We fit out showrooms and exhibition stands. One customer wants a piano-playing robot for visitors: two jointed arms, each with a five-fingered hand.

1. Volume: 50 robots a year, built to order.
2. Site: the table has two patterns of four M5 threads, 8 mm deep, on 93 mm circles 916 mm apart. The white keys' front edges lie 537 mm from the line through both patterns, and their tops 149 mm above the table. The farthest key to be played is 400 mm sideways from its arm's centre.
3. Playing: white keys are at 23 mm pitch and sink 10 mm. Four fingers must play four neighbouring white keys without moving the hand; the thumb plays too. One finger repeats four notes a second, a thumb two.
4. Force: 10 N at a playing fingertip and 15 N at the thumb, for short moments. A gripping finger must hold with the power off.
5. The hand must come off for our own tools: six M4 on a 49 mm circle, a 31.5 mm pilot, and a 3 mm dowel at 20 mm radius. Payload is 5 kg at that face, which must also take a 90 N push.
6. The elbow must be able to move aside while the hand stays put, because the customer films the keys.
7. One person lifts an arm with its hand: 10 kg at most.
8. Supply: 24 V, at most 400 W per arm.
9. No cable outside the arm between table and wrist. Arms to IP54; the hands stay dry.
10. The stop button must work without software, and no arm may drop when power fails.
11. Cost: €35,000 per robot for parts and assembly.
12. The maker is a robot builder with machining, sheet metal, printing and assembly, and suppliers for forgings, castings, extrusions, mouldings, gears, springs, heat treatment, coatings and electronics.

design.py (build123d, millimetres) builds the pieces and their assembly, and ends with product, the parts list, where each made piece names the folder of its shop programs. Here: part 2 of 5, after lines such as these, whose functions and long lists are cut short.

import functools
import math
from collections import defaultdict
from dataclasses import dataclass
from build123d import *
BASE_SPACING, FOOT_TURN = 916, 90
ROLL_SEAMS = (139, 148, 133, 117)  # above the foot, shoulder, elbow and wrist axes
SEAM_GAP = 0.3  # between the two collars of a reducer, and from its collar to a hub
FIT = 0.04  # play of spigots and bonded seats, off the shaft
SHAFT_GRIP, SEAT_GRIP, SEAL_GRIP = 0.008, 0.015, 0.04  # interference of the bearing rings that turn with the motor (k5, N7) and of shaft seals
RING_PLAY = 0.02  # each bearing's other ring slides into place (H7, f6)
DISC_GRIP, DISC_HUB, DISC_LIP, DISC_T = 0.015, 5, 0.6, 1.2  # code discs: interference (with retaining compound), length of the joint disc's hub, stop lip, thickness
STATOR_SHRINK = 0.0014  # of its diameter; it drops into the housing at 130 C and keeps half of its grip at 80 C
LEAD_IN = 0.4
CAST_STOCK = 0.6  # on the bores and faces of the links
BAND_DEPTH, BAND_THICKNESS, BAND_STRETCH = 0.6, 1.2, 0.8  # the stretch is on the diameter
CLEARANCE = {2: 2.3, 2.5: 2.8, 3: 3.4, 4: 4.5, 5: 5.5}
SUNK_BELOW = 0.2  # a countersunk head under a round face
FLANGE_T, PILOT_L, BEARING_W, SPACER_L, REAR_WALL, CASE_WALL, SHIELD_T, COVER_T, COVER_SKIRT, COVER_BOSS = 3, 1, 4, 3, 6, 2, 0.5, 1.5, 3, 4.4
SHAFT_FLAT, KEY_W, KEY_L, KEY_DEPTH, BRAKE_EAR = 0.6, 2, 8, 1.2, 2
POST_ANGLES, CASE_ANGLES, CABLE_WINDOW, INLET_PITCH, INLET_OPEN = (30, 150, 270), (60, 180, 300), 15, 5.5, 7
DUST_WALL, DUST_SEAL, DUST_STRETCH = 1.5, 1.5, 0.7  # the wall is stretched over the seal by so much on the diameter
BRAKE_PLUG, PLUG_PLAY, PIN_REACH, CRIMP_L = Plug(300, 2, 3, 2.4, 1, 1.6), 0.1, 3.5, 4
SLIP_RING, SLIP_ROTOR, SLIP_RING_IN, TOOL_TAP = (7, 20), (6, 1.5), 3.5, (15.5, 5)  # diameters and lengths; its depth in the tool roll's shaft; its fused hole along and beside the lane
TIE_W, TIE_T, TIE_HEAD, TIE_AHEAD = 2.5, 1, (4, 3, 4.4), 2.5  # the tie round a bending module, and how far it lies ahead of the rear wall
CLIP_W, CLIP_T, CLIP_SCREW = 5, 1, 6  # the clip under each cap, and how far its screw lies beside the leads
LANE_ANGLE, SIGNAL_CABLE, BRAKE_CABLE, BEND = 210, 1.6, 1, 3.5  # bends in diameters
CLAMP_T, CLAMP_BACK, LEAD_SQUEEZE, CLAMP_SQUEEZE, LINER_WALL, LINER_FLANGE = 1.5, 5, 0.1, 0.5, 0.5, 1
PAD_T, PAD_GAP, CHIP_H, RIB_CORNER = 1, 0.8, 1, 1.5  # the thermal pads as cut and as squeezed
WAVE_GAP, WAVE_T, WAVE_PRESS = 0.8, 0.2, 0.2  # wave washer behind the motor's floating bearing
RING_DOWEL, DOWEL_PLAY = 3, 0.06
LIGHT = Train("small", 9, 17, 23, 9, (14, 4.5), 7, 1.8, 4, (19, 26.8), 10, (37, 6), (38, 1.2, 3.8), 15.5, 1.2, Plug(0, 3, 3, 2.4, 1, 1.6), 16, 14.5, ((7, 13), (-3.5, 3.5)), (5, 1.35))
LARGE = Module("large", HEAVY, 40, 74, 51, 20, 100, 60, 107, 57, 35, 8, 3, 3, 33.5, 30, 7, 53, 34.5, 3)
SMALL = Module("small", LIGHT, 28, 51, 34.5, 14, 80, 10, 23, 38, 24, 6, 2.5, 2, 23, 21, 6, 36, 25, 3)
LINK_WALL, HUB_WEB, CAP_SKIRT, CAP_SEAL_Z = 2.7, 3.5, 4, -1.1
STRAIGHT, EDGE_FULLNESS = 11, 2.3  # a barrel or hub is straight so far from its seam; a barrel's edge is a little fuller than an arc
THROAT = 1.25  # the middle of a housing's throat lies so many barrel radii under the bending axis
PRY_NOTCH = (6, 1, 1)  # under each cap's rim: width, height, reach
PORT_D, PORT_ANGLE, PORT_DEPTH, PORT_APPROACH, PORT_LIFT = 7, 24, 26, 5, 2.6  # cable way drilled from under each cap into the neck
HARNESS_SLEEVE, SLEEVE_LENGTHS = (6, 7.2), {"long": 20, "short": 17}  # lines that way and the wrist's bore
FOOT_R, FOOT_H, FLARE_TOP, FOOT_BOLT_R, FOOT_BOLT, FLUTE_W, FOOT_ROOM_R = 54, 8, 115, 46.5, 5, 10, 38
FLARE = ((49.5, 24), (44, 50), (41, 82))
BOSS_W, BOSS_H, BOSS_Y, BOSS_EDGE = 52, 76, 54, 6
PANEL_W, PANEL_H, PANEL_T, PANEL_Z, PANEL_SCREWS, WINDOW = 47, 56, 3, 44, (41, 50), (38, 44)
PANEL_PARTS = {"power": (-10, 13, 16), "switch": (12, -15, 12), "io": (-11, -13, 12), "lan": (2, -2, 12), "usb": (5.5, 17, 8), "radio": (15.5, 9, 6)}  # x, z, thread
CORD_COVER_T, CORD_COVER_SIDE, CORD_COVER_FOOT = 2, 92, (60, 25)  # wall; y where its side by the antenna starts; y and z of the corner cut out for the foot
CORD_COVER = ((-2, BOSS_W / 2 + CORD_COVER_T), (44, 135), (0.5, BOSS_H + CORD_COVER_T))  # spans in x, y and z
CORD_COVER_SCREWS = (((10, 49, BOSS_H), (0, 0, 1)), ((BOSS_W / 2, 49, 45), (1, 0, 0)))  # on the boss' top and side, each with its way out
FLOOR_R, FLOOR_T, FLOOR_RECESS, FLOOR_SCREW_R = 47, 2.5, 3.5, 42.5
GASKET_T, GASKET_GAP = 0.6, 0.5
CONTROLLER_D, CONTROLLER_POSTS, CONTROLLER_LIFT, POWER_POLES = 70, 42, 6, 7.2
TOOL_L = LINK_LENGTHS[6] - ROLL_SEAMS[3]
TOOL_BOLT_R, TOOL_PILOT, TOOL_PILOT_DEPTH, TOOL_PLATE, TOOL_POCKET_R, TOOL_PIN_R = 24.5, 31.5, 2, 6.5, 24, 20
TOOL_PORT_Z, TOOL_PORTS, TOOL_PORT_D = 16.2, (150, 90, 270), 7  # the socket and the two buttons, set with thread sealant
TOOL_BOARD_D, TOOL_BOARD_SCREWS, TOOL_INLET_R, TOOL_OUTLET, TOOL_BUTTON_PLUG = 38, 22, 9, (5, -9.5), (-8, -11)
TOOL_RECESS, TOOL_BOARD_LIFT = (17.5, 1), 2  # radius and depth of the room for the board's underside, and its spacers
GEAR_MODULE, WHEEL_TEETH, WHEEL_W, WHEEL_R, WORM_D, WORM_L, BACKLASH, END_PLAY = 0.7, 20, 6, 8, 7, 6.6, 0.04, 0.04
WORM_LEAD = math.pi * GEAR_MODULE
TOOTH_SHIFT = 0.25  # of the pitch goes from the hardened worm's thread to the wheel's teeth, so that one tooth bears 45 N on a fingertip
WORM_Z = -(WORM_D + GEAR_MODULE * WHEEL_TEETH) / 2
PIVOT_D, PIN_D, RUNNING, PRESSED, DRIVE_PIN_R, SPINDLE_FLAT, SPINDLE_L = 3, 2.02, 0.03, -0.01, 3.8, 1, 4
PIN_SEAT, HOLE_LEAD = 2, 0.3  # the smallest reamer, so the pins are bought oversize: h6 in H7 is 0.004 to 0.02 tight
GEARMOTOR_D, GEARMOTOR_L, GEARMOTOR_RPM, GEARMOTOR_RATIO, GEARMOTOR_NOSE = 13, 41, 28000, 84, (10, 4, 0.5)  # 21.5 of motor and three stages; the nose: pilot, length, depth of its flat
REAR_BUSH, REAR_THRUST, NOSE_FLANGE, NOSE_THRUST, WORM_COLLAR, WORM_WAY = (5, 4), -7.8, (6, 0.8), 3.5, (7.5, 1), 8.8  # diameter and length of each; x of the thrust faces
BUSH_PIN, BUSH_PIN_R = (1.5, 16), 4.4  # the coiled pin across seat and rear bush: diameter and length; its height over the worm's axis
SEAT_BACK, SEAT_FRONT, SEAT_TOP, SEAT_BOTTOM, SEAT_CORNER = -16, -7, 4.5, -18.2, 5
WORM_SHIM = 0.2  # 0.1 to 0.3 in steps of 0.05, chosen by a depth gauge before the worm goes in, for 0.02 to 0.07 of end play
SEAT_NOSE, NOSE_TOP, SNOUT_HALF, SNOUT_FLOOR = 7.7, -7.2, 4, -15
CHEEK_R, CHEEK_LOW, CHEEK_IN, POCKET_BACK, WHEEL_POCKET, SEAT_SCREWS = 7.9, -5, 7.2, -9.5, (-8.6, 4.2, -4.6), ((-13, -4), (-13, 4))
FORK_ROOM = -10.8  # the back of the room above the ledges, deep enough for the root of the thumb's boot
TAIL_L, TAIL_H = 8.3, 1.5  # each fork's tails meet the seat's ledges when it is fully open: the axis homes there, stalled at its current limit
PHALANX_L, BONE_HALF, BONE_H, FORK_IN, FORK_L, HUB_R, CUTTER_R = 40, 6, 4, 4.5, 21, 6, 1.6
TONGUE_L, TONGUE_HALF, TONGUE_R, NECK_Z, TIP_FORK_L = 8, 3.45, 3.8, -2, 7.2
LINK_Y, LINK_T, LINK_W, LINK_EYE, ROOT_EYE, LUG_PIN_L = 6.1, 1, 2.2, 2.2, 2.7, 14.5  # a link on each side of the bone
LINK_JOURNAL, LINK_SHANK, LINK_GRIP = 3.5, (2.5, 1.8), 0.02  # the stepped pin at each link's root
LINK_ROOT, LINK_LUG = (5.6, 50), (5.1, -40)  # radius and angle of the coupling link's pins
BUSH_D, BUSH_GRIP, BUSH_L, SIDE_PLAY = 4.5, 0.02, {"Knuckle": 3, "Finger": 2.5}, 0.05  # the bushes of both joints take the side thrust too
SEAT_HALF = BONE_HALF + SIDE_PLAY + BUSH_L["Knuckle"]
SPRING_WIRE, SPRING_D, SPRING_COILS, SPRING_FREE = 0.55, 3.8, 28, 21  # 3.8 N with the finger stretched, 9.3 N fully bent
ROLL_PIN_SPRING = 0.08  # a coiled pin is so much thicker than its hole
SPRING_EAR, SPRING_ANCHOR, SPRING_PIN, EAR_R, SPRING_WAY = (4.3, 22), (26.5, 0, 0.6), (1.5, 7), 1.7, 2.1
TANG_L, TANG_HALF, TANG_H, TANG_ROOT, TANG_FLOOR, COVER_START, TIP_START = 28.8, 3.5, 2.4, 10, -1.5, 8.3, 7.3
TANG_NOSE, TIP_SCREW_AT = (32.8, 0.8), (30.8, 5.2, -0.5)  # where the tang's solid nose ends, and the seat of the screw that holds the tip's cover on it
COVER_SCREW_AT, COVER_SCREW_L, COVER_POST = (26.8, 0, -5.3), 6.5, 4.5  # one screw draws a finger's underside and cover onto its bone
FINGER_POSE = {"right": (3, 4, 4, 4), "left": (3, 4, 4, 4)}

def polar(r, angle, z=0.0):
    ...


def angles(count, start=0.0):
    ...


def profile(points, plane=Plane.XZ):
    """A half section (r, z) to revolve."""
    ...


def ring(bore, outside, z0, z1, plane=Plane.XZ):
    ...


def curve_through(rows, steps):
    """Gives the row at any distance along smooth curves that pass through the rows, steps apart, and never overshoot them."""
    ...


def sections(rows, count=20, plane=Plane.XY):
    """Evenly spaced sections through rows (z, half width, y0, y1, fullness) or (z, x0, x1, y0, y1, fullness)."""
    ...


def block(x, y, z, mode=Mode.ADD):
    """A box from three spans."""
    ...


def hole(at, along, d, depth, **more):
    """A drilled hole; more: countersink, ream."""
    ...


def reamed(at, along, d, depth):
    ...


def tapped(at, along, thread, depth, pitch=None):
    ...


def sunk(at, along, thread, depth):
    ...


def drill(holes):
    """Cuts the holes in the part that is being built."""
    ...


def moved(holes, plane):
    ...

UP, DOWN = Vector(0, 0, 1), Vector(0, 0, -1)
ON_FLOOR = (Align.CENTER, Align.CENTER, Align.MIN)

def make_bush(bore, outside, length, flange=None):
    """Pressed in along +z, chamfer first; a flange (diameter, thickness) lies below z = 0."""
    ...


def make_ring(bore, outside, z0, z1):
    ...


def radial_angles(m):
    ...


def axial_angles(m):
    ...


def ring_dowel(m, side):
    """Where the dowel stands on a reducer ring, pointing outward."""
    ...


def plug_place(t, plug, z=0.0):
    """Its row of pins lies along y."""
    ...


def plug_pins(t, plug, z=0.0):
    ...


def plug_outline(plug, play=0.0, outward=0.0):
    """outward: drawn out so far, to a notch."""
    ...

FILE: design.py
def motor_shaft_section(t):
    """Both ends are relieved, so that each bearing is pressed over its own width only."""
    r, end, c, bore, seat = (t.shaft_d + SHAFT_GRIP) / 2, t.end_d / 2, 0.3, t.out_bearing[0] / 2 - 1, (t.out_bearing[0] - SEAT_GRIP) / 2
    rear, relief = t.wall_z - BEARING_W, t.out_bearing[0] / 2 + 0.05
    return [(seat + c, t.shaft_back), (end - c, t.shaft_back), (end, t.shaft_back + c), (end, rear - c), (r, rear), (r, t.rotor_z), (r + 1, t.rotor_z), (r + 1, t.chamber_z), (r, t.chamber_z),
            (r, t.bearing_z - c), (end, t.bearing_z), (end, t.shaft_front - c), (end - c, t.shaft_front), (bore, t.shaft_front),
            (bore, t.steady_z + t.out_bearing[1]), (seat, t.steady_z + t.out_bearing[1]), (seat, t.steady_z), (relief, t.steady_z - c), (relief, t.shaft_back + c)]


def shaft_flats(t):
    """Spans in z of the flats that drive the wave generator and the brake disc."""
    return (2.5 - t.ring, t.shaft_front), (t.shaft_back, t.wall_back - 0.5)


def make_motor_shaft(t):
    with BuildPart() as shaft:
        revolve(profile(motor_shaft_section(t)))
        for span in shaft_flats(t):
            block((-6, 6), (t.flat_y, t.shaft_d), span, mode=Mode.SUBTRACT)
        with BuildSketch(Plane.ZX.offset(t.shaft_d / 2 - KEY_DEPTH)), Locations((t.key_z, 0)):
            SlotOverall(KEY_L, KEY_W)
        extrude(amount=KEY_W, mode=Mode.SUBTRACT)
    return shaft.part


def make_key():
    with BuildPart() as key:
        with BuildSketch(Plane.ZX):
            SlotOverall(KEY_L, KEY_W)
        extrude(amount=KEY_W)
    return key.part


def make_rotor(m):
    t = m.train
    with BuildPart() as rotor:
        revolve(ring(t.shaft_d + FIT, m.rotor_d, t.rotor_back, t.rotor_z))
        chamfer(rotor.edges().filter_by(GeomType.CIRCLE), LEAD_IN)
        block((-KEY_W / 2, KEY_W / 2), (0, t.shaft_d / 2 + 1), (t.rotor_back, t.rotor_z), mode=Mode.SUBTRACT)
    return rotor.part


def make_stator(m):
    bore, r, front = m.rotor_d / 2 + 0.4, round(m.stator_d * (1 + STATOR_SHRINK), 2) / 2, m.train.stator_z
    back = front - m.train.stack
    with BuildPart() as stator:
        revolve(ring(2 * bore, 2 * r, back, front))
        revolve(ring(2 * bore + 1, 2 * r - 2.4, back - 2.1, front + 2.1))
    return stator.part


def spacer_section(t):
    return [(t.shaft_d / 2 + 0.05, t.wall_z), (t.shaft_d / 2 + 1, t.wall_z), (t.shaft_d / 2 + 1, t.rotor_back), (t.shaft_d / 2 + 0.05, t.rotor_back)]


def make_rotor_spacer(t):
    with BuildPart() as spacer:
        revolve(profile(spacer_section(t)))
    return spacer.part


def make_shield(m):
    """Soft steel that keeps the windings' stray field from the brake and the board."""
    with BuildPart() as shield:
        with BuildSketch():
            Circle(m.stator_d / 2 - 0.4)
            Circle(m.train.bearing_d / 2 + 0.5, mode=Mode.SUBTRACT)
            add(plug_place(m.train, m.train.motor_plug) * plug_outline(m.train.motor_plug, PLUG_PLAY, 10), mode=Mode.SUBTRACT)
        extrude(amount=SHIELD_T)
    return shield.part


def make_brake(t):
    """Spring-applied: pressure plate, armature and coil round the disc's slot."""
    r, bore, z = t.brake[0] / 2, t.shaft_d / 2 + 0.6, t.wall_back
    with BuildPart() as brake:
        revolve(profile([(bore, z), (r - 1.3, z), (r, z - 1.3), (r, t.brake_back), (bore, t.brake_back), (bore, z - 2.3), (t.post_r - 2.6, z - 2.3), (t.post_r - 2.6, z - 0.9), (bore, z - 0.9)]))
        with BuildSketch(Plane.XY.offset(z - BRAKE_EAR)), PolarLocations(t.post_r + 2, 3, POST_ANGLES[0]):
            SlotCenterToCenter(4, 4.6)
        extrude(amount=-t.brake[1], mode=Mode.SUBTRACT)
        with BuildSketch(Plane.XY.offset(z)):
            with PolarLocations(t.post_r, 3, POST_ANGLES[0]):
                Circle(CLEARANCE[2] / 2)
            add(plug_place(t, t.motor_plug) * plug_outline(t.motor_plug, PLUG_PLAY, 10))
        extrude(amount=-t.brake[1], mode=Mode.SUBTRACT)
    return brake.part


def make_brake_disc(t):
    span = (t.wall_back - 2.2, t.wall_back - 1)
    with BuildPart() as disc:
        revolve(ring(t.shaft_d + FIT, 2 * t.post_r - 5.8, *span))
        block((-4, 4), (t.flat_y + FIT, t.flat_y + 2), span)
    return disc.part


def make_dust_wall(m):
    """Shuts the brake's dust off from the code discs: it is tight in the housing, and round the standoffs, both plugs and the dust seal."""
    t = m.train
    with BuildPart() as wall:
        with BuildSketch():
            Circle(m.room_r + 0.1)
            Circle(t.hub_d / 2 + DUST_SEAL - DUST_STRETCH / 2, mode=Mode.SUBTRACT)
            with PolarLocations(t.post_r, 3, POST_ANGLES[0]):
                Circle(1.6, mode=Mode.SUBTRACT)
            for plug in (t.motor_plug, BRAKE_PLUG):
                add(plug_place(t, plug) * plug_outline(plug), mode=Mode.SUBTRACT)
        extrude(amount=DUST_WALL)
    return wall.part


def make_dust_seal(t):
    """Its free bore is 0.05 wider; the wall closes it lightly on the hub."""
    return make_ring(t.hub_d, t.hub_d + 2 * DUST_SEAL, t.dust_back, t.brake_back)


def make_shaft_seal(t):
    return make_ring(t.end_d, t.shaft_d + 4, t.seal_z - 2, t.seal_z)


def make_wave_washer(t):
    """Its middle plane is z = 0."""
    rise, waves = (WAVE_GAP + WAVE_PRESS - WAVE_T) / 2, t.wave[0]
    rims = [Edge.make_spline([polar(r, a, rise * math.cos(math.radians(waves * a)) - WAVE_T / 2) for a in angles(8 * waves)], periodic=True, parameters=list(range(8 * waves + 1)))
            for r in (t.bearing_d / 2 - 1.1, t.bearing_d / 2 - 0.1)]
    with BuildPart() as washer:
        add(Solid.extrude(Face.make_surface_from_curves(*rims), UP * WAVE_T))
    return washer.part


def make_motor_encoder_ring(t):
    """Slid on warm until its lip stops on the shaft's end. Its rim reaches round the joint's disc, so that both tracks lie in one plane."""
    bore, hub, inner, r, front, c = (t.end_d - DISC_GRIP) / 2, t.hub_d / 2, t.discs[0] / 2 + 0.6, t.discs[1] / 2, t.brake_back - 0.3, 0.3
    lip, web = t.shaft_d / 2 - 1.1, t.dust_back - 0.5
    with BuildPart() as disc:
        revolve(profile([(bore, front), (hub - c, front), (hub, front - c), (hub, web), (r, web), (r, t.out_back), (inner, t.out_back),
                         (inner, t.shaft_back - DISC_LIP), (lip, t.shaft_back - DISC_LIP), (lip, t.shaft_back), (bore, t.shaft_back)]))
    return disc.part


def make_joint_encoder_ring(t):
    """Its long hub centres and squares it. A mandrel in the lip presses it on until that stops on the shaft's end, which sets the read gap."""
    bore, hub, r, front, lip = (t.out_d - RING_PLAY - DISC_GRIP) / 2, t.out_d / 2 + 1.5, t.discs[0] / 2, t.out_back + DISC_HUB, (t.cable_bore / 2 + 0.1, t.out_d / 2 + 0.7)
    with BuildPart() as disc:
        revolve(profile([(bore, front), (hub, front), (hub, t.out_back + DISC_T), (r, t.out_back + DISC_T), (r, t.out_back), (lip[1], t.out_back),
                         (lip[1], t.out_back - DISC_LIP), (lip[0], t.out_back - DISC_LIP), (lip[0], t.out_back), (bore, t.out_back)]))
    return disc.part


def post_length(t):
    return t.wall_back - BRAKE_EAR - t.board_z


def onward_hole(t, side, tool=False):
    """Where a lead to the next joint is soldered. The tool's plus lead has a hole of its own, behind a fuse."""
    along, beside = TOOL_TAP if tool and side < 0 else (t.onward_r, t.clamp_pitch)
    return polar(along, LANE_ANGLE) + polar(side * beside, LANE_ANGLE + 90)


def on_drive_board(p):
    """A module's point on the board, which lies face down."""
    return -p.X, p.Y


def make_drive_board(t, plated=True):
    """The side with the read heads (z = 0) looks at the code discs. plated: with the holes for the sockets and for the power wires to the next joint."""
    with BuildPart() as board:
        with BuildSketch():
            Circle(t.board[0] / 2)
            Circle(t.cable_bore / 2 + 0.4, mode=Mode.SUBTRACT)
            with PolarLocations(t.post_r, 3, POST_ANGLES[0]):
                Circle(1.1, mode=Mode.SUBTRACT)
            if plated:
                wires = [onward_hole(t, side) for side in (-1, 1)] + [onward_hole(t, -1, True)] * (t is LIGHT)
                for d, points in ((t.wire_hole, wires), *[(plug.socket, plug_pins(t, plug)) for plug in (t.motor_plug, BRAKE_PLUG)]):
                    with Locations(*map(on_drive_board, points)):
                        Circle(d / 2, mode=Mode.SUBTRACT)
        extrude(amount=t.board[1])
    return board.part


def make_lead_sleeve(t):
    return make_ring(t.phase_lead, t.sleeve_d, 0, REAR_WALL)


def pad_place(t, z):
    return Pos(*[sum(span) / 2 for span in t.heat_rib], z)


def pad_size(t):
    return [high - low for low, high in t.heat_rib]


def make_thermal_pad(t):
    """Leads the heat of the bridge's transistors, which are all of one height, into the rib of the cover."""
    with BuildPart() as pad:
        Box(*pad_size(t), PAD_T, align=ON_FLOOR)
    return pad.part


def lane(t):
    """Diameter, colour and side of the three leads that run from a joint to the next: plus, signals, minus."""
    return (t.wire, "red", -1), (SIGNAL_CABLE, "yellow", 0), (t.wire, "black", 1)


def make_lead_clamp(t):
    """Squeezed between board and cover, it keeps pull and twist off the leads' solder joints."""
    with BuildPart() as clamp:
        with BuildSketch():
            Rectangle(2 * t.clamp_pitch + t.wire + 2.5, t.board[2] + CLAMP_SQUEEZE)
            for d, _, side in lane(t):
                with Locations((side * t.clamp_pitch, 0)):
                    Circle((d - LEAD_SQUEEZE) / 2, mode=Mode.SUBTRACT)
        extrude(amount=CLAMP_T)
    return clamp.part


def beside_case(m, d, side):
    """Where a lead lies on a bending module's case."""
    x = side * INLET_PITCH
    return Vector(x, math.sqrt((m.case_r + d / 2 + 0.05) ** 2 - x ** 2))


def make_cable_tie(m):
    """Drawn tight round the case and the three leads that come to it."""
    wire, (head_l, head_h, head_w) = m.train.wire, TIE_HEAD
    lead = beside_case(m, wire, 1)
    leaves = math.degrees(math.atan2(lead.Y, lead.X) - math.acos((m.case_r - wire / 2) / lead.length))
    with BuildPart() as tie:
        with BuildSketch():
            for t, mode in ((TIE_T, Mode.ADD), (0, Mode.SUBTRACT)):
                right = [polar(m.case_r + t, leaves), *[lead + polar(wire / 2 + t + 0.05, a) for a in (leaves, (leaves + 85) / 2, 85)]]
                left = [Vector(-p.X, p.Y) for p in right[::-1]]
                with BuildLine():
                    Polyline(*right, (0, m.case_r + SIGNAL_CABLE + t + 0.1), *left)
                    ThreePointArc(left[-1], (0, -m.case_r - t), right[0])
                make_face(mode=mode)
        extrude(amount=TIE_W / 2, both=True)
        with PolarLocations(m.case_r, 1, leaves - 3):
            Box(head_h, head_l, head_w, align=(Align.MIN, Align.CENTER, Align.CENTER))
    return tie.part


def make_cable_clip(t):
    """Stands on z = 0 with the leads along y, as its screw has closed it on them."""
    r = t.bundle / 2 + CLIP_T
    with BuildPart() as clip:
        with BuildSketch(Plane.XZ):
            Rectangle(CLIP_SCREW, 2 * CLIP_T, align=(Align.MIN, Align.MIN))
            with Locations((0, r)):
                Circle(r)
                Circle(t.bundle / 2, mode=Mode.SUBTRACT)
        extrude(amount=CLIP_W / 2, both=True)
        with Locations((CLIP_SCREW, 0)):
            Cylinder(CLIP_W / 2, 2 * CLIP_T, align=ON_FLOOR)
            Hole(CLEARANCE[2] / 2)
    return clip.part


def cover_holes(t):
    return [sunk(polar(t.post_r, a, t.cover_z - COVER_T), UP, 2, COVER_T + t.board[2] + 0.5) for a in POST_ANGLES]


def make_module_cover(m):
    """The bridge's heat sink: its skirt passes the heat through thermal paste into the rear housing."""
    t, r = m.train, m.room_r - FIT
    with BuildPart() as cover:
        revolve(profile([(0, t.cover_z - COVER_T), (r, t.cover_z - COVER_T), (r, t.cover_z + COVER_SKIRT), (r - 1, t.cover_z + COVER_SKIRT), (r - 1, t.cover_z), (0, t.cover_z)]))
        with BuildSketch(pad_place(t, t.cover_z)):
            RectangleRounded(*pad_size(t), RIB_CORNER)
        extrude(amount=t.board[2] - CHIP_H - PAD_GAP)
        with Locations((0, 0, t.cover_z)), PolarLocations(t.post_r, 3, POST_ANGLES[0]):
            Cylinder(COVER_BOSS / 2, t.board[2], align=ON_FLOOR)
            Box(r - t.post_r - 0.5, COVER_BOSS - 0.4, COVER_SKIRT, align=(Align.MIN, Align.CENTER, Align.MIN))
        with BuildSketch(Plane.XY.offset(t.cover_z)), Locations((0, t.inlet_r - INLET_OPEN)):  # leaves the whole signal plug free
            RectangleRounded(CABLE_WINDOW, r, 3, align=(Align.CENTER, Align.MIN))
        extrude(amount=COVER_SKIRT, both=True, mode=Mode.SUBTRACT)
        drill(cover_holes(t))
    return cover.part


def make_band(m):
    """Covers a circle of radial screws."""
    bore = 2 * (m.skin_r - BAND_DEPTH) - BAND_STRETCH  # drawn as cut, before it is stretched 1 to 1.5% into its groove
    return make_ring(bore, bore + 2 * BAND_THICKNESS, -m.band_w / 2, m.band_w / 2)


# ======== Links ========
def bend_plane(link):
    """The bending module's place in the link."""
    return Plane((0, link.seam_y, 0), x_dir=(1, 0, 0), z_dir=(0, 1, 0))


def roll_plane(link):
    return Plane.XY.offset(link.roll_z)


def about(plane, points):
    """A half section (r, z) and its axis, on a plane's z."""
    return plane * profile(points), Axis(plane.origin, plane.z_dir)


def band_groove(m, side):
    z0, z1 = side * (m.band_w / 2 - 0.2), side * (1.5 * m.band_w + 0.2)
    return [(m.skin_r - BAND_DEPTH, z0), (m.skin_r + 1, z0), (m.skin_r + 1, z1), (m.skin_r - BAND_DEPTH, z1)]


def seat_depth(m, side):
    """From the seam: over the output flange, or past the heads of the motor housing's screws."""
    return m.train.flange_top + (0.3 if side > 0 else m.case_screw + 0.5)


def mouth_z(m, hub=False):
    """From the seam to a link's face. A hub is bolted onto the output flange, so its face clears the collar."""
    return m.collar + SEAM_GAP * hub


def reducer_seat(m, side, depth, past=0.3, hub=False):
    """What is cut at a link's mouth: the face, a lead-in and the bore."""
    face, r = side * mouth_z(m, hub), m.bore / 2
    return [(0, -4 * side), (m.skin_r + past, -4 * side), (m.skin_r + past, face), (r + LEAD_IN, face), (r, face + side * LEAD_IN), (r, side * depth), (0, side * depth)]


def dowel_notch(m, side, plane):
    """Mills the notch for a reducer ring's dowel into the mouth of the link that is being built."""
    with Locations(plane.location * ring_dowel(m, side).location):
        block((-5, (m.notch_z - m.collar) / 2), (-(RING_DOWEL + DOWEL_PLAY) / 2, (RING_DOWEL + DOWEL_PLAY) / 2), (0, 5), mode=Mode.SUBTRACT)


def band_holes(m, side, barrel=False):
    """A barrel has none over its neck, where no driver reaches."""
    return [sunk(polar(m.skin_r - BAND_DEPTH - SUNK_BELOW, a, side * m.band_w), polar(-1, a), m.screw, 3) for a in radial_angles(m)[barrel:]]


def cast_mouth(link):
    """From the bending joint's seam to the link's face as cast."""
    return math.copysign(mouth_z(link.bend, link.end_y > 0) - CAST_STOCK, link.end_y)


def hub_section(link):
    """From its mouth to its rim: straight over the reducer, then drawn in."""
    r, start, straight = link.bend.skin_r, link.seam_y + cast_mouth(link), link.seam_y + STRAIGHT
    with BuildSketch() as section:
        with BuildLine():
            Polyline((link.end_r, link.end_y), (0, link.end_y), (0, start), (r, start), (r, straight))
            TangentArc((r, straight), (link.end_r, link.end_y), tangent=(0, 1))
        make_face()
        fillet(section.vertices().sort_by_distance((link.end_r, link.end_y, 0))[0], link.edge)
    return section.face()


def housing_form(link):
    """Gives how far a point lies outside a housing: its neck and its crowned barrel, run together by a blend that widens from the throat to the back."""
    neck_at = curve_through(link.skin, [b[0] - a[0] for a, b in zip(link.skin, link.skin[1:])])
    straight, (throat, back) = link.seam_y - STRAIGHT, link.blend

    def outside(x, y, z):
        _, half, y0, y1, fullness = neck_at(z - link.skin[0][0])
        neck = ((abs(x / half) ** fullness + abs((2 * y - y0 - y1) / (y1 - y0)) ** fullness) ** (1 / fullness) - 1) * (y1 - y0) / 2 + max(z, 0) ** 2 / back
        r, along = math.hypot(x, z), max((y - straight) / (link.end_y - straight), 0)
        past_side, past_end = r - link.bend.skin_r + (link.bend.skin_r - link.end_r) * along ** 2, link.end_y + link.crown * (r / link.end_r) ** 2 - y
        barrel = sum(max(past + link.edge, 0) ** EDGE_FULLNESS for past in (past_side, past_end)) ** (1 / EDGE_FULLNESS) - link.edge
        blend = throat + (back - throat) * math.sin(min(along, 1) * math.pi / 2) ** 2
        return min(neck, barrel) - max(blend - abs(neck - barrel), 0) ** 2 / (4 * blend)
    return outside


def housing_sections(link, count=44, points=36):
    """They rise from the roll joint's mouth and fan round the throat, like those of a pipe bend, to the bending joint's."""
    outside, foot, mouth, r = housing_form(link), link.skin[0][0], link.seam_y + cast_mouth(link), link.bend.skin_r

    def on_skin(start, toward):
        line, reach, stride = list(zip(start, toward.normalized())), 0, 4
        while stride > 1e-5:
            reach, stride = (reach, stride / 2) if outside(*[p + run * (reach + stride) for p, run in line]) > 0 else (reach + stride, stride)
        return start + toward.normalized() * reach

    wires = []
    for share in (i / (count - 1) for i in range(count)):
        tilt = polar(1, 90 * share ** 2.3)
        backward = Vector(0, -tilt.X, tilt.Y)
        inside = Vector(0, mouth, -THROAT * r + (foot + THROAT * r) * (1 - share) ** 2.5) + backward * (mouth + r / 2)
        back = on_skin(inside, backward)
        middle = (back + on_skin(inside, -backward)) / 2
        side = on_skin(middle, Vector(1, 0, 0))
        rim = [on_skin(middle, (side - middle) * spoke.X + (back - middle) * spoke.Y) for spoke in (polar(1, a) for a in angles(points, 60))]
        wires.append(Wire([Edge.make_spline(rim, periodic=True, parameters=list(range(points + 1)))]))
    return wires


@functools.cache
def link_skin(link):
    """The casting's outside."""
    barrel = link.end_y < 0
    with BuildPart() as skin:
        if barrel:
            add(Solid.make_loft(housing_sections(link)))
            revolve(*about(bend_plane(link), band_groove(link.bend, -1)), mode=Mode.SUBTRACT)
        else:
            loft(sections(link.skin, 28))
            revolve(hub_section(link), Axis.Y)
        revolve(*about(roll_plane(link), band_groove(link.roll, 1 if barrel else -1)), mode=Mode.SUBTRACT)
    return skin.part


@functools.cache
def link_room(link):
    with BuildPart() as room:
        loft(sections(link.room, 28))
    return room.part


def barrel_room(link):
    """It follows the barrel's crown and edge."""
    end, r, inner = link.end_y + LINK_WALL, link.bend.bore / 2 - CAST_STOCK, link.end_r - LINK_WALL
    corner = (inner, end + link.crown)
    with BuildPart() as room:
        with BuildSketch() as section:
            with BuildLine():
                Polyline((inner / 8, end), (0, end), (0, link.seam_y + 2), (r, link.seam_y + 2), (r, link.seam_y - 20), corner)
                TangentArc((inner / 8, end), corner, tangent=(1, 0))
            make_face()
            fillet(section.vertices().sort_by_distance((*corner, 0))[0], 0.95 * link.edge)
        revolve(axis=Axis.Y)
    return room.part


def web_top(link):
    return link.bend.train.flange_top + HUB_WEB


def cap_recess(link):
    r, rim = link.bend.recess_r, link.end_y - link.seam_y
    return [(0, web_top(link)), (r, web_top(link)), (r, rim - LEAD_IN), (r + LEAD_IN + 1, rim + 1), (0, rim + 1)]


def cable_port(link):
    """Enters the recess' wall just over the web, and slopes down into the neck."""
    along = Vector(0, -math.sin(math.radians(PORT_ANGLE)), math.cos(math.radians(PORT_ANGLE)))
    return hole(Vector(0, link.seam_y + web_top(link) + PORT_LIFT, link.bend.recess_r) - along * PORT_APPROACH, along, PORT_D, PORT_DEPTH)


def make_harness_sleeve(kind):
    return make_ring(*HARNESS_SLEEVE, 0, SLEEVE_LENGTHS[kind])


def clip_spot(link):
    """On the web, where the leads cross it toward the neck."""
    return Vector(0, -(web_bore(link) + CLIP_W) / 2, web_top(link))


def clip_hole(link):
    return tapped(clip_spot(link) + Vector(CLIP_SCREW, 0, -HUB_WEB), UP, 2, HUB_WEB + 1.5)


def hub_holes(link):
    m = link.bend
    return [*[hole(polar(m.out_circle, a, m.train.flange_top), UP, CLEARANCE[m.screw], HUB_WEB + 1) for a in axial_angles(m)], clip_hole(link)]


def link_cross_holes(link):
    if link.end_y < 0:
        return moved(band_holes(link.roll, 1), roll_plane(link)) + moved(band_holes(link.bend, -1, True), bend_plane(link))
    return moved(band_holes(link.roll, -1), roll_plane(link)) + [cable_port(link)]


def make_barrel_link(link):
    """Shoulder, elbow and wrist: stands on a roll joint's output and holds the next bending module."""
    with BuildPart() as part:
        add(link_skin(link))
        add(link_room(link), mode=Mode.SUBTRACT)
        add(barrel_room(link), mode=Mode.SUBTRACT)
        revolve(*about(roll_plane(link), reducer_seat(link.roll, 1, seat_depth(link.roll, 1), 3)), mode=Mode.SUBTRACT)
        revolve(*about(bend_plane(link), reducer_seat(link.bend, -1, seat_depth(link.bend, -1))), mode=Mode.SUBTRACT)
        dowel_notch(link.roll, 1, roll_plane(link))
        dowel_notch(link.bend, -1, bend_plane(link))
        drill(link_cross_holes(link))
    return part.part


def web_bore(link):
    return link.bend.spline_d - 12


def pry_notch(link):
    """In the hub's rim, opposite the neck: a blade goes under the cap here."""
    width, _, reach = PRY_NOTCH
    with BuildSketch(bend_plane(link).offset(link.end_y - link.seam_y)) as notch, Locations((0, link.bend.cap_r - reach)):
        RectangleRounded(width, 6, 1.6, align=(Align.CENTER, Align.MIN))
    return notch.sketch


def make_tube_link(link):
    """Upper arm, forearm and wrist tube: bolted to a bending joint's output, holds the next roll module."""
    m = link.bend
    with BuildPart() as part:
        add(link_skin(link))
        add(link_room(link), mode=Mode.SUBTRACT)
        revolve(*about(roll_plane(link), reducer_seat(link.roll, -1, seat_depth(link.roll, -1), 3)), mode=Mode.SUBTRACT)
        revolve(*about(bend_plane(link), reducer_seat(m, 1, m.train.flange_top, hub=True)), mode=Mode.SUBTRACT)
        revolve(*about(bend_plane(link), cap_recess(link)), mode=Mode.SUBTRACT)
        revolve(ring(0, web_bore(link), link.seam_y, link.end_y, Plane.XY), Axis.Y, mode=Mode.SUBTRACT)
        dowel_notch(link.roll, -1, roll_plane(link))
        dowel_notch(m, 1, bend_plane(link))
        extrude(pry_notch(link), -PRY_NOTCH[1], mode=Mode.SUBTRACT)
        drill(moved(hub_holes(link), bend_plane(link)) + link_cross_holes(link))
    return part.part


def cap_skirt(m):
    """From the rim's underside, down the skirt and up inside. Its O-ring, squeezed 20%, seals and holds the cap with 50 to 100 N."""
    r, root = m.recess_r - 0.05, m.recess_r - 0.8
    return [(m.cap_r, 0.8), (m.cap_r, 0), (r, 0), (r, CAP_SEAL_Z + 0.7), (root, CAP_SEAL_Z + 0.7), (root, CAP_SEAL_Z - 0.7), (r, CAP_SEAL_Z - 0.7),
            (r, LEAD_IN - CAP_SKIRT), (r - LEAD_IN, -CAP_SKIRT), (r - 2, -CAP_SKIRT), (r - 2, -0.5), (0, -0.5)]


def make_joint_cap(m):
    with BuildPart() as cap:
        with BuildSketch(Plane.XZ):
            with BuildLine():
                Polyline(*cap_skirt(m), (0, 0.8 + m.cap_rise))
                TangentArc((0, 0.8 + m.cap_rise), (m.cap_r, 0.8), tangent=(1, 0))
            make_face()
        revolve()
    return cap.part


# ======== Base ========
PANEL_PLANE = Plane((0, BOSS_Y, PANEL_Z), x_dir=(-1, 0, 0), z_dir=(0, 1, 0))
FLOOR_Z = FLOOR_RECESS - GASKET_GAP - FLOOR_T
CONTROLLER_Z = FLOOR_Z + FLOOR_T + CONTROLLER_LIFT
BASE_SEAM = Plane.XY.offset(ROLL_SEAMS[0])


@functools.cache
def base_skin():
    top = ROLL_SEAMS[0] - mouth_z(LARGE) + CAST_STOCK
    with BuildPart() as boss:
        block((-BOSS_W / 2, BOSS_W / 2), (0, BOSS_Y), (-CAST_STOCK, BOSS_H))
        fillet(boss.edges().filter_by(Axis.Y).group_by(Axis.Z)[-1], BOSS_EDGE)
    with BuildPart() as skin:
        with BuildSketch(Plane.XZ):
            with BuildLine():
                Polyline((LARGE.skin_r, FLARE_TOP), (LARGE.skin_r, top), (0, top), (0, -CAST_STOCK), (FOOT_R, -CAST_STOCK), (FOOT_R, FOOT_H / 2))
                Spline((FOOT_R, FOOT_H / 2), *FLARE, (LARGE.skin_r, FLARE_TOP), tangents=((-0.1, 1), (0, 1)))
            make_face()
        revolve()
        add(boss.part)
        revolve(*about(BASE_SEAM, band_groove(LARGE, -1)), mode=Mode.SUBTRACT)
    return skin.part


def base_room():
    r = LARGE.bore / 2 - CAST_STOCK
    return [(0, -2), (FOOT_ROOM_R, -2), (FOOT_ROOM_R, 20), (r, BOSS_H), (r, ROLL_SEAMS[0] + 2), (0, ROLL_SEAMS[0] + 2)]


def base_flutes():
    with BuildSketch(Plane.XY.offset(FOOT_H)) as flutes, PolarLocations(FOOT_BOLT_R + 5, 4, 45):
        SlotCenterToCenter(10, FLUTE_W)
    return flutes.sketch


def base_window():
    with BuildSketch(PANEL_PLANE) as window:
        RectangleRounded(*WINDOW, 5)
    return window.sketch


def foot_holes():
    return [*[hole(polar(FOOT_BOLT_R, a), UP, CLEARANCE[FOOT_BOLT], FOOT_H + 1) for a in angles(4, 45)],
            *[tapped(polar(FLOOR_SCREW_R, a, FLOOR_RECESS), UP, 2.5, 5) for a in angles(4)]]


def panel_screw_points():
    return [Vector(i * PANEL_SCREWS[0] / 2, j * PANEL_SCREWS[1] / 2) for i in (-1, 1) for j in (-1, 1)]


def base_cross_holes():
    return [*moved(band_holes(LARGE, -1), BASE_SEAM), *moved([tapped(p, DOWN, 2.5, 5.5) for p in panel_screw_points()], PANEL_PLANE),
            *[tapped(p, -Vector(out), 2.5, 4.3) for p, out in CORD_COVER_SCREWS]]


def make_base():
    with BuildPart() as base:
        add(base_skin())
        revolve(profile(base_room()), mode=Mode.SUBTRACT)
        extrude(base_flutes(), FLARE_TOP, mode=Mode.SUBTRACT)
        extrude(base_window(), -BOSS_Y, mode=Mode.SUBTRACT)
        revolve(profile([(0, -2), (2 * FOOT_R, -2), (2 * FOOT_R, 0), (FLOOR_R + 0.3, 0), (FLOOR_R + 0.3, FLOOR_RECESS), (0, FLOOR_RECESS)]), mode=Mode.SUBTRACT)
        revolve(*about(BASE_SEAM, reducer_seat(LARGE, -1, seat_depth(LARGE, -1))), mode=Mode.SUBTRACT)
        dowel_notch(LARGE, -1, BASE_SEAM.rotated((0, 0, -FOOT_TURN)))
        drill(foot_holes() + base_cross_holes())
    return base.part


def controller_points():
    return [Vector(i * CONTROLLER_POSTS / 2, j * CONTROLLER_POSTS / 2) for i in (-1, 1) for j in (-1, 1)]


def floor_holes():
    return [*[sunk(polar(FLOOR_SCREW_R, a), UP, 2.5, FLOOR_T + 1) for a in angles(4)], *[tapped(p, UP, 2.5, FLOOR_T + 1) for p in controller_points()]]


def make_base_floor():
    with BuildPart() as plate:
        with BuildSketch():
            Circle(FLOOR_R)
            with PolarLocations(FOOT_BOLT_R, 4, 45):
                Circle(4, mode=Mode.SUBTRACT)
        extrude(amount=FLOOR_T)
        drill(floor_holes())
    return plate.part


def panel_holes():
    return [tapped((x, y, PANEL_T), DOWN, d, PANEL_T + 2, 1) for x, y, d in PANEL_PARTS.values()]


def make_connector_panel():
    with BuildPart() as panel:
        with BuildSketch():
            RectangleRounded(PANEL_W, PANEL_H, 3)
            with Locations(*panel_screw_points()):
                Circle(CLEARANCE[2.5] / 2, mode=Mode.SUBTRACT)
        extrude(amount=PANEL_T)
        drill(panel_holes())
    return panel.part


def cord_cover_holes():
    return [hole(Vector(p) + Vector(out) * CORD_COVER_T, -Vector(out), CLEARANCE[2.5], CORD_COVER_T + 1) for p, out in CORD_COVER_SCREWS]


def make_cord_cover():
    """Encloses the power cord and the stop button's lead down to the table. It is open toward the power switch and the antenna."""
    (x0, x1), (y0, y1), (z0, z1) = CORD_COVER
    t, (foot_y, foot_z) = CORD_COVER_T, CORD_COVER_FOOT
    with BuildPart() as cover:
        block(*CORD_COVER)
        fillet(cover.edges().filter_by(Axis.Z).group_by(Axis.Y)[-1], t)
        block((x0 + t, x1 - t), (y0 - 1, y1 - t), (z0 - 1, z1 - t), mode=Mode.SUBTRACT)
        block((x0 - 1, x0 + t + 1), (y0 - 1, CORD_COVER_SIDE), (z0 - 1, z1 - t), mode=Mode.SUBTRACT)
        block((x1 - t - 1, x1 + 1), (y0 - 1, foot_y), (z0 - 1, foot_z), mode=Mode.SUBTRACT)
        drill(cord_cover_holes())
    return cover.part


def make_floor_gasket():
    with BuildPart() as gasket:
        with BuildSketch():
            Circle(FLOOR_R)
            Circle(FOOT_ROOM_R, mode=Mode.SUBTRACT)
            with PolarLocations(FOOT_BOLT_R, 4, 45):
                Circle(4, mode=Mode.SUBTRACT)
            with PolarLocations(FLOOR_SCREW_R, 4):
                Circle(1.5, mode=Mode.SUBTRACT)
        extrude(amount=GASKET_T)
    return gasket.part


def make_panel_gasket():
    with BuildPart() as gasket:
        with BuildSketch():
            RectangleRounded(PANEL_W, PANEL_H, 3)
            RectangleRounded(*WINDOW, 5, mode=Mode.SUBTRACT)
            with Locations(*panel_screw_points()):
                Circle(1.5, mode=Mode.SUBTRACT)
        extrude(amount=GASKET_T)
    return gasket.part


def make_round_board(d, thickness, points, screw):
    with BuildPart() as board:
        with BuildSketch():
            Circle(d / 2)
            with Locations(*points):
                Circle(screw / 2 + 0.1, mode=Mode.SUBTRACT)
        extrude(amount=thickness)
    return board.part


def make_controller_board():
    return make_round_board(CONTROLLER_D, 1.6, controller_points(), 2.5)


# ======== Tool flange: z = 0 at the last seam ========
def tool_flange_section():
    r, bore, z, c = SMALL.skin_r, SMALL.bore / 2, mouth_z(SMALL), LEAD_IN
    (root, g0), _, _, (_, g1) = band_groove(SMALL, 1)
    recess_r, floor = TOOL_RECESS[0], TOOL_L - TOOL_PLATE + TOOL_RECESS[1]
    return [(bore + c, z), (r, z), (r, g0), (root, g0), (root, g1), (r, g1), (r, TOOL_L - c), (r - c, TOOL_L), (TOOL_PILOT / 2 + c, TOOL_L), (TOOL_PILOT / 2, TOOL_L - c),
            (TOOL_PILOT / 2, TOOL_L - TOOL_PILOT_DEPTH), (6, TOOL_L - TOOL_PILOT_DEPTH), (6, floor), (recess_r, floor), (recess_r, TOOL_L - TOOL_PLATE), (TOOL_POCKET_R, TOOL_L - TOOL_PLATE),
            (TOOL_POCKET_R, seat_depth(SMALL, 1)), (bore, seat_depth(SMALL, 1)), (bore, z + c)]


def tool_board_points():
    return [Vector(x, 0) for x in (-TOOL_BOARD_SCREWS / 2, TOOL_BOARD_SCREWS / 2)]


def tool_port(angle):
    return Plane(polar(SMALL.skin_r, angle, TOOL_PORT_Z), z_dir=polar(1, angle))


def tool_flange_holes():
    return [*[tapped(polar(TOOL_BOLT_R, a, TOOL_L), DOWN, 4, 5) for a in angles(6)],
            reamed(polar(TOOL_PIN_R, 90, TOOL_L), DOWN, 3, TOOL_PLATE + 1),
            *[tapped(p + UP * (TOOL_L - TOOL_PILOT_DEPTH), DOWN, 2, TOOL_PLATE - 1) for p in tool_board_points()],
            *[tapped(tool_port(a).origin, polar(-1, a), TOOL_PORT_D, 6, 0.75) for a in TOOL_PORTS], *band_holes(SMALL, 1)]


def make_tool_flange():
    with BuildPart() as flange:
        revolve(profile(tool_flange_section()))
        dowel_notch(SMALL, 1, Plane.XY)
        drill(tool_flange_holes())
    return flange.part


def make_tool_board():
    return make_round_board(TOOL_BOARD_D, 1.2, tool_board_points(), 2)


# ======== Hand drives ========
ACROSS = Vector(0, 1, 0)

SIDE = Plane.XZ  # sketches seen from the side of a finger
ALONG = Plane.YZ  # sections across a finger or the palm
WORM_AXIS = Plane((0, 0, WORM_Z), x_dir=(0, 0, -1), z_dir=(1, 0, 0))


def side_point(radius, angle, x=0.0):
    p = polar(radius, angle)
    return Vector(x + p.X, 0, p.Y)


def led_in(h):
    return {**h, "countersink": round(h["ream"], 1) + 2 * HOLE_LEAD}


def cross_hole(point, d, half=BONE_HALF, depth=None):
    return led_in(reamed(Vector(point) + ACROSS * half, -ACROSS, d, depth or 2 * half + 1))


def spring_pin_hole(point, half):
    return hole(Vector(point) + ACROSS * half, -ACROSS, SPRING_PIN[0], 2 * half + 0.5)


def inside_corners(sketch):
    """The corners that a cutter leaves round."""
    face = sketch.face()
    return [v for v in sketch.vertices() if sum(face.is_inside(Vector(v) + polar(0.02, a)) for a in angles(24, 1)) > 13]


NOSE_FACE = NOSE_THRUST + WORM_SHIM + NOSE_FLANGE[1]
SET_SCREW_AT = Vector(SEAT_BACK + GEARMOTOR_NOSE[1] / 2, SEAT_HALF, WORM_Z)
BUSH_PIN_AT = Vector(REAR_THRUST - REAR_BUSH[1] / 2, 0, WORM_Z + BUSH_PIN_R)


def seat_holes():
    return [cross_hole((0, 0, 0), BUSH_D, SEAT_HALF), cross_hole(side_point(*LINK_ROOT), LINK_SHANK[0], SEAT_HALF),
            hole((SEAT_BACK, 0, WORM_Z), (1, 0, 0), WORM_WAY, SEAT_FRONT + CUTTER_R - SEAT_BACK), reamed((NOSE_FACE, 0, WORM_Z), (1, 0, 0), BUSH_D, SEAT_NOSE - NOSE_FACE + 1),
            tapped(SET_SCREW_AT, -ACROSS, 2, 5), *[tapped((x, y, SEAT_TOP), DOWN, 2, 6) for x, y in SEAT_SCREWS],
            *[hole(BUSH_PIN_AT - inward * SEAT_HALF, inward, BUSH_PIN[0], SEAT_HALF + 0.5, countersink=BUSH_PIN[0] + 2 * HOLE_LEAD) for inward in (-ACROSS, ACROSS)]]


def make_knuckle_seat():
    """Carries the bushes of the worm and of the knuckle pin. The rear bush and the gearmotor's pilot share one bore."""
    r = GEARMOTOR_NOSE[0] / 2
    with BuildPart() as seat:
        with BuildSketch(SIDE) as cheek:
            Circle(CHEEK_R)
            with Locations((0, CHEEK_LOW)):
                Rectangle(2 * CHEEK_R, CHEEK_R, align=(Align.CENTER, Align.MAX), mode=Mode.SUBTRACT)
            Polygon((SEAT_BACK, SEAT_BOTTOM), (SEAT_FRONT, SEAT_BOTTOM), (SEAT_FRONT, CHEEK_LOW), (0, CHEEK_LOW), (0, SEAT_TOP), (SEAT_BACK, SEAT_TOP), align=None)
            fillet(inside_corners(cheek), CUTTER_R)
        extrude(amount=SEAT_HALF, both=True)
        fillet(seat.edges().filter_by(Axis.X).group_by(Axis.Z)[0], SEAT_CORNER)
        with BuildSketch(SIDE) as snout:
            Polygon((POCKET_BACK, SEAT_BOTTOM), (SEAT_NOSE, SEAT_BOTTOM), (SEAT_NOSE, NOSE_TOP), (NOSE_FACE, NOSE_TOP), (NOSE_FACE, SNOUT_FLOOR),
                    (SEAT_FRONT, SNOUT_FLOOR), (SEAT_FRONT, NOSE_TOP), (POCKET_BACK, NOSE_TOP), align=None)
            fillet(inside_corners(snout), CUTTER_R)
        extrude(amount=SNOUT_HALF, both=True)
        for back, half, floor in ((FORK_ROOM, CHEEK_IN, -TAIL_H), WHEEL_POCKET, (SEAT_FRONT, CHEEK_IN, NOSE_TOP)):
            with BuildSketch(Plane.XY.offset(floor)), Locations((back, 0)):
                RectangleRounded(3 * CHEEK_R, 2 * half, CUTTER_R, align=(Align.MIN, Align.CENTER))
            extrude(amount=2 * CHEEK_R, mode=Mode.SUBTRACT)
        revolve(*about(WORM_AXIS, [(0, SEAT_BACK), (r + HOLE_LEAD, SEAT_BACK), (r, SEAT_BACK + HOLE_LEAD), (r, REAR_THRUST), (0, REAR_THRUST)]), mode=Mode.SUBTRACT)
        drill(seat_holes())
    return seat.part


def make_gearmotor():
    """Along z, from the seat's back face. A set screw bears on the flat of its pilot."""
    pilot, length, flat = GEARMOTOR_NOSE
    with BuildPart() as motor:
        revolve(ring(0, GEARMOTOR_D, -GEARMOTOR_L, 0))
        revolve(ring(PIVOT_D + RUNNING, pilot - RING_PLAY, 0, length))
        chamfer(motor.edges().group_by(Axis.Z)[-1].sort_by(SortBy.LENGTH)[-1], HOLE_LEAD)
        block((-pilot, pilot), (pilot / 2 - flat, pilot), (0, length), mode=Mode.SUBTRACT)
    return motor.part


def make_gearmotor_shaft():
    start = GEARMOTOR_NOSE[1]
    with BuildPart() as shaft:
        revolve(ring(0, PIVOT_D, 0.05, start + SPINDLE_L))
        block((SPINDLE_FLAT, 2), (-2, 2), (start, start + SPINDLE_L), mode=Mode.SUBTRACT)
        chamfer(shaft.edges().group_by(Axis.Z)[-1], HOLE_LEAD)
    return shaft.part


def worm_bore():
    """Corners of the broached D, which takes the gearmotor's shaft."""
    r, flat = PIVOT_D / 2 + RUNNING, SPINDLE_FLAT + RUNNING / 2
    start = math.degrees(math.acos(flat / r))
    return [tuple(polar(r, start + (360 - 2 * start) * k / 16))[:2] for k in range(17)]


def worm_groove():
    """Root radius and half the groove's width there."""
    return WORM_D / 2 - 1.25 * GEAR_MODULE, WORM_LEAD / 4 + TOOTH_SHIFT / 2 - 1.25 * GEAR_MODULE * math.tan(math.radians(20))


WORM_BACK = REAR_THRUST - REAR_BUSH[1]


def make_rear_bush():
    """Pressed home, then drilled through the seat's cross hole. The pin in this groove takes the worm's reversed thrust, as in homing."""
    outside = GEARMOTOR_NOSE[0]
    with BuildPart() as bush:
        add(make_bush(REAR_BUSH[0], outside, REAR_BUSH[1]))
        drill([hole(WORM_AXIS.offset(WORM_BACK).to_local_coords(BUSH_PIN_AT + ACROSS * outside / 2), -ACROSS, BUSH_PIN[0], outside)])
    return bush.part


def worm_journals(stock=0.0):
    """Radius of the rear and of the front journal, each with the z of its thrust face."""
    return ((REAR_BUSH[0] - RUNNING) / 2 + stock, REAR_THRUST + END_PLAY - stock), ((PIVOT_D - RUNNING) / 2 + stock, NOSE_THRUST + stock)


def worm_section(stock=0.0):
    (rear, rear_z), (front, front_z) = worm_journals(stock)
    neck, top, half, c = worm_groove()[0] - 0.1, WORM_D / 2 + GEAR_MODULE, WORM_L / 2, HOLE_LEAD
    rim, rim_z = WORM_COLLAR[0] / 2, REAR_THRUST + WORM_COLLAR[1]
    return [(0, WORM_BACK), (rear - c, WORM_BACK), (rear, WORM_BACK + c), (rear, rear_z), (rim, rear_z), (rim, rim_z), (neck, rim_z), (neck, -half), (top, -half), (top, half),
            (neck, half), (neck, front_z), (front, front_z), (front, SEAT_NOSE - c), (front - c, SEAT_NOSE), (0, SEAT_NOSE)]


def make_worm():
    """Case-hardened, with ground journals and thrust faces."""
    (root, foot), top = worm_groove(), WORM_D / 2 + GEAR_MODULE
    mouth = foot + (top + 0.1 - root) * math.tan(math.radians(20))
    turn = Solid.sweep(profile([(root, -foot), (top + 0.1, -mouth), (top + 0.1, mouth), (root, foot)]), Wire([Edge.make_helix(WORM_LEAD, WORM_LEAD, WORM_D / 2)]), is_frenet=True)
    corners = worm_bore()
    with BuildPart() as worm:
        revolve(Rot(0, 0, 100) * profile(worm_section()))
        for k in range(-2, 2):
            add(Pos(0, 0, k * WORM_LEAD) * turn, mode=Mode.SUBTRACT)
        with BuildSketch(Plane.XY.offset(WORM_BACK)):
            with BuildLine():
                ThreePointArc(corners[0], corners[8], corners[-1])
                Line(corners[-1], corners[0])
            make_face()
        extrude(amount=SPINDLE_L, mode=Mode.SUBTRACT)
        drill([worm_pilot()])
    return worm.part


def worm_pilot():
    """The largest hole inside the D, deep enough for the broach's chips."""
    d = PIVOT_D / 2 + SPINDLE_FLAT
    return hole((SPINDLE_FLAT - d / 2, 0, WORM_BACK), UP, d, SPINDLE_L + 1)


def wheel_holes():
    top = FORK_IN - SIDE_PLAY
    return [led_in(reamed((x, 0, top), DOWN, d + RING_PLAY, 2 * top + 1)) for x, d in ((0, PIVOT_D), (DRIVE_PIN_R, PIN_D))]


def wheel_gap():
    """One tooth gap in the worm's coordinates: involute sections, wound round the worm at its lead and flared toward the faces as a hob leaves them."""
    pitch_r = GEAR_MODULE * WHEEL_TEETH / 2
    base, root = pitch_r * math.cos(math.radians(20)), pitch_r - 1.25 * GEAR_MODULE

    def flank(r, flare):
        involute = lambda q: math.tan(math.acos(base / max(q, base))) - math.acos(base / max(q, base))
        half = (WORM_LEAD / 2 + BACKLASH - TOOTH_SHIFT) / 2 / pitch_r - involute(pitch_r) + involute(r)
        return -WORM_Z - r * math.cos(half), flare * r * math.sin(half)

    with BuildPart() as gap:
        for wrap in range(-60, 61, 15):
            flare = math.cos(math.radians(wrap)) ** -1.5
            with BuildSketch(Plane((0, 0, WORM_LEAD * wrap / 360), x_dir=polar(1, wrap), z_dir=polar(1, wrap - 90))):
                with BuildLine():
                    Polyline(flank(base, -flare), flank(root, -flare), flank(root, flare), flank(base, flare))
                    for way in (-1, 1):
                        ThreePointArc(*[flank(r, way * flare) for r in (base, pitch_r + 0.2, WHEEL_R)])
                    Line(flank(WHEEL_R, -flare), flank(WHEEL_R, flare))
                make_face()
        loft()
    return gap.part


def make_worm_wheel():
    """Throated: its teeth wrap 90 degrees of the worm and bear along lines. Its middle plane is z = 0."""
    gap = Plane((0, -WORM_Z, 0), x_dir=(0, -1, 0), z_dir=(1, 0, 0)) * wheel_gap()
    with BuildPart() as wheel:
        with BuildSketch(Plane.XZ):
            Rectangle(WHEEL_R, WHEEL_W, align=(Align.MIN, Align.CENTER))
            Rectangle(HUB_R, 2 * (FORK_IN - SIDE_PLAY), align=(Align.MIN, Align.CENTER))
            with Locations((-WORM_Z, 0)):
                Circle(WORM_D / 2 - GEAR_MODULE, mode=Mode.SUBTRACT)
        revolve()
        add([Rot(0, 0, a) * gap for a in angles(WHEEL_TEETH)], mode=Mode.SUBTRACT)
        drill(wheel_holes())
    return wheel.part


def fork_holes():
    return [cross_hole((0, 0, 0), PIVOT_D + PRESSED), cross_hole((DRIVE_PIN_R, 0, 0), PIN_SEAT)]


def fork_side(length, home=0):
    """A hub at the origin with a bar along x, and the tail that stops it at the angle home."""
    with BuildSketch() as shape:
        Circle(HUB_R)
        Rectangle(length, 2 * BONE_H, align=(Align.MIN, Align.CENTER))
        Rectangle(TAIL_L, 2 * TAIL_H, rotation=180 + home, align=(Align.MIN, Align.CENTER))
        fillet(inside_corners(shape), CUTTER_R - 0.05)
    return shape.sketch


def slot(x, y, plane=Plane.XY):
    """Mills through, between the spans x and y."""
    with BuildSketch(plane) as shape, Locations((sum(x) / 2, sum(y) / 2)):
        RectangleRounded(x[1] - x[0], abs(y[1] - y[0]), CUTTER_R)
    extrude(shape.sketch, HUB_R + 2, both=True, mode=Mode.SUBTRACT)


# ======== Fingers ========
def finger_bone_holes():
    return fork_holes() + [cross_hole((PHALANX_L, 0, 0), PIVOT_D + PRESSED, TONGUE_HALF), spring_pin_hole(side_point(*SPRING_EAR, PHALANX_L), TONGUE_HALF),
                           hole((COVER_SCREW_AT[0], 0, BONE_H), DOWN, COVER_POST + 0.3, 2 * BONE_H + 0.5)]


def make_finger_bone():
    """The tongue is slotted for the spring, and cut back underneath for the link's pin."""
    neck, ear = PHALANX_L - TONGUE_L + 1, Vector(PHALANX_L, 0) + polar(*SPRING_EAR)
    with BuildPart() as bone:
        with BuildSketch(SIDE) as side:
            add(fork_side(neck))
            Polygon((neck, NECK_Z), (PHALANX_L, NECK_Z), tuple(ear + polar(EAR_R, 80))[:2], (PHALANX_L, BONE_H), (neck, BONE_H), align=None)
            with Locations((PHALANX_L, 0)):
                Circle(TONGUE_R)
            with Locations(ear):
                Circle(EAR_R)
            fillet(inside_corners(side), CUTTER_R)
        extrude(amount=BONE_HALF, both=True)
        slot((-12, FORK_L), (-FORK_IN, FORK_IN))
        slot((PHALANX_L - HUB_R, PHALANX_L + 10), (-SPRING_WAY, SPRING_WAY))
        for way in (-1, 1):
            slot((PHALANX_L - TONGUE_L, PHALANX_L + 10), (way * TONGUE_HALF, way * 10))
        drill(finger_bone_holes())
    return bone.part


def tip_bone_holes():
    return [cross_hole((0, 0, 0), BUSH_D), cross_hole(side_point(*LINK_LUG), PIN_SEAT), spring_pin_hole(SPRING_ANCHOR, TANG_HALF),
            tapped((TIP_SCREW_AT[0], TANG_HALF, TIP_SCREW_AT[2]), -ACROSS, 2, 2 * TANG_HALF + 1)]


def tang_side(floor, play=0.0):
    return (0, floor), (TANG_NOSE[0] + play, floor), (TANG_NOSE[0] + play, TANG_NOSE[1]), (TANG_L + play, TANG_H), (0, TANG_H)


def make_fingertip_bone():
    """The link's pin goes through both prongs; the spring lies in the tang's groove."""
    with BuildPart() as bone:
        with BuildSketch(SIDE) as side:
            Circle(HUB_R)
            Polygon(*tang_side(-TANG_H), align=None)
            with Locations(polar(*LINK_LUG)):
                Circle(LINK_EYE)
            fillet(inside_corners(side), CUTTER_R)
        extrude(amount=BONE_HALF, both=True)
        slot((-10, TIP_FORK_L), (-TONGUE_HALF - 0.25, TONGUE_HALF + 0.25))
        with BuildSketch(Plane.XY.offset(TANG_FLOOR)):
            RectangleRounded(TANG_L, 2 * SPRING_WAY, CUTTER_R, align=(Align.MIN, Align.CENTER))
        extrude(amount=2 * HUB_R, mode=Mode.SUBTRACT)
        for way in (-1, 1):
            slot((TANG_ROOT, TANG_L + 10), (way * TANG_HALF, way * 10))
        drill(tip_bone_holes())
    return bone.part


def spring_ends(knuckle):
    """The two pins that the opening spring is hooked on, in the fingertip's coordinates."""
    return side_point(SPRING_EAR[0], SPRING_EAR[1] + middle_joint(knuckle)), Vector(SPRING_ANCHOR)


def spring_length():
    """Over both pins, to the middle of each hook's wire."""
    ear, anchor = spring_ends(max(FINGER_POSE["right"]))
    return round((anchor - ear).length + SPRING_PIN[0] + ROLL_PIN_SPRING + SPRING_WIRE, 1)


def make_finger_spring():
    bore, eye = SPRING_D - 2 * SPRING_WIRE, (SPRING_D - SPRING_WIRE) / 2
    with BuildPart() as spring:
        revolve(ring(bore, SPRING_D, 0, spring_length()))
        with BuildSketch(SIDE), Locations((0, eye), (0, spring_length() - eye)):
            Circle(bore / 2)
        extrude(amount=SPRING_D, both=True, mode=Mode.SUBTRACT)
    return spring.part
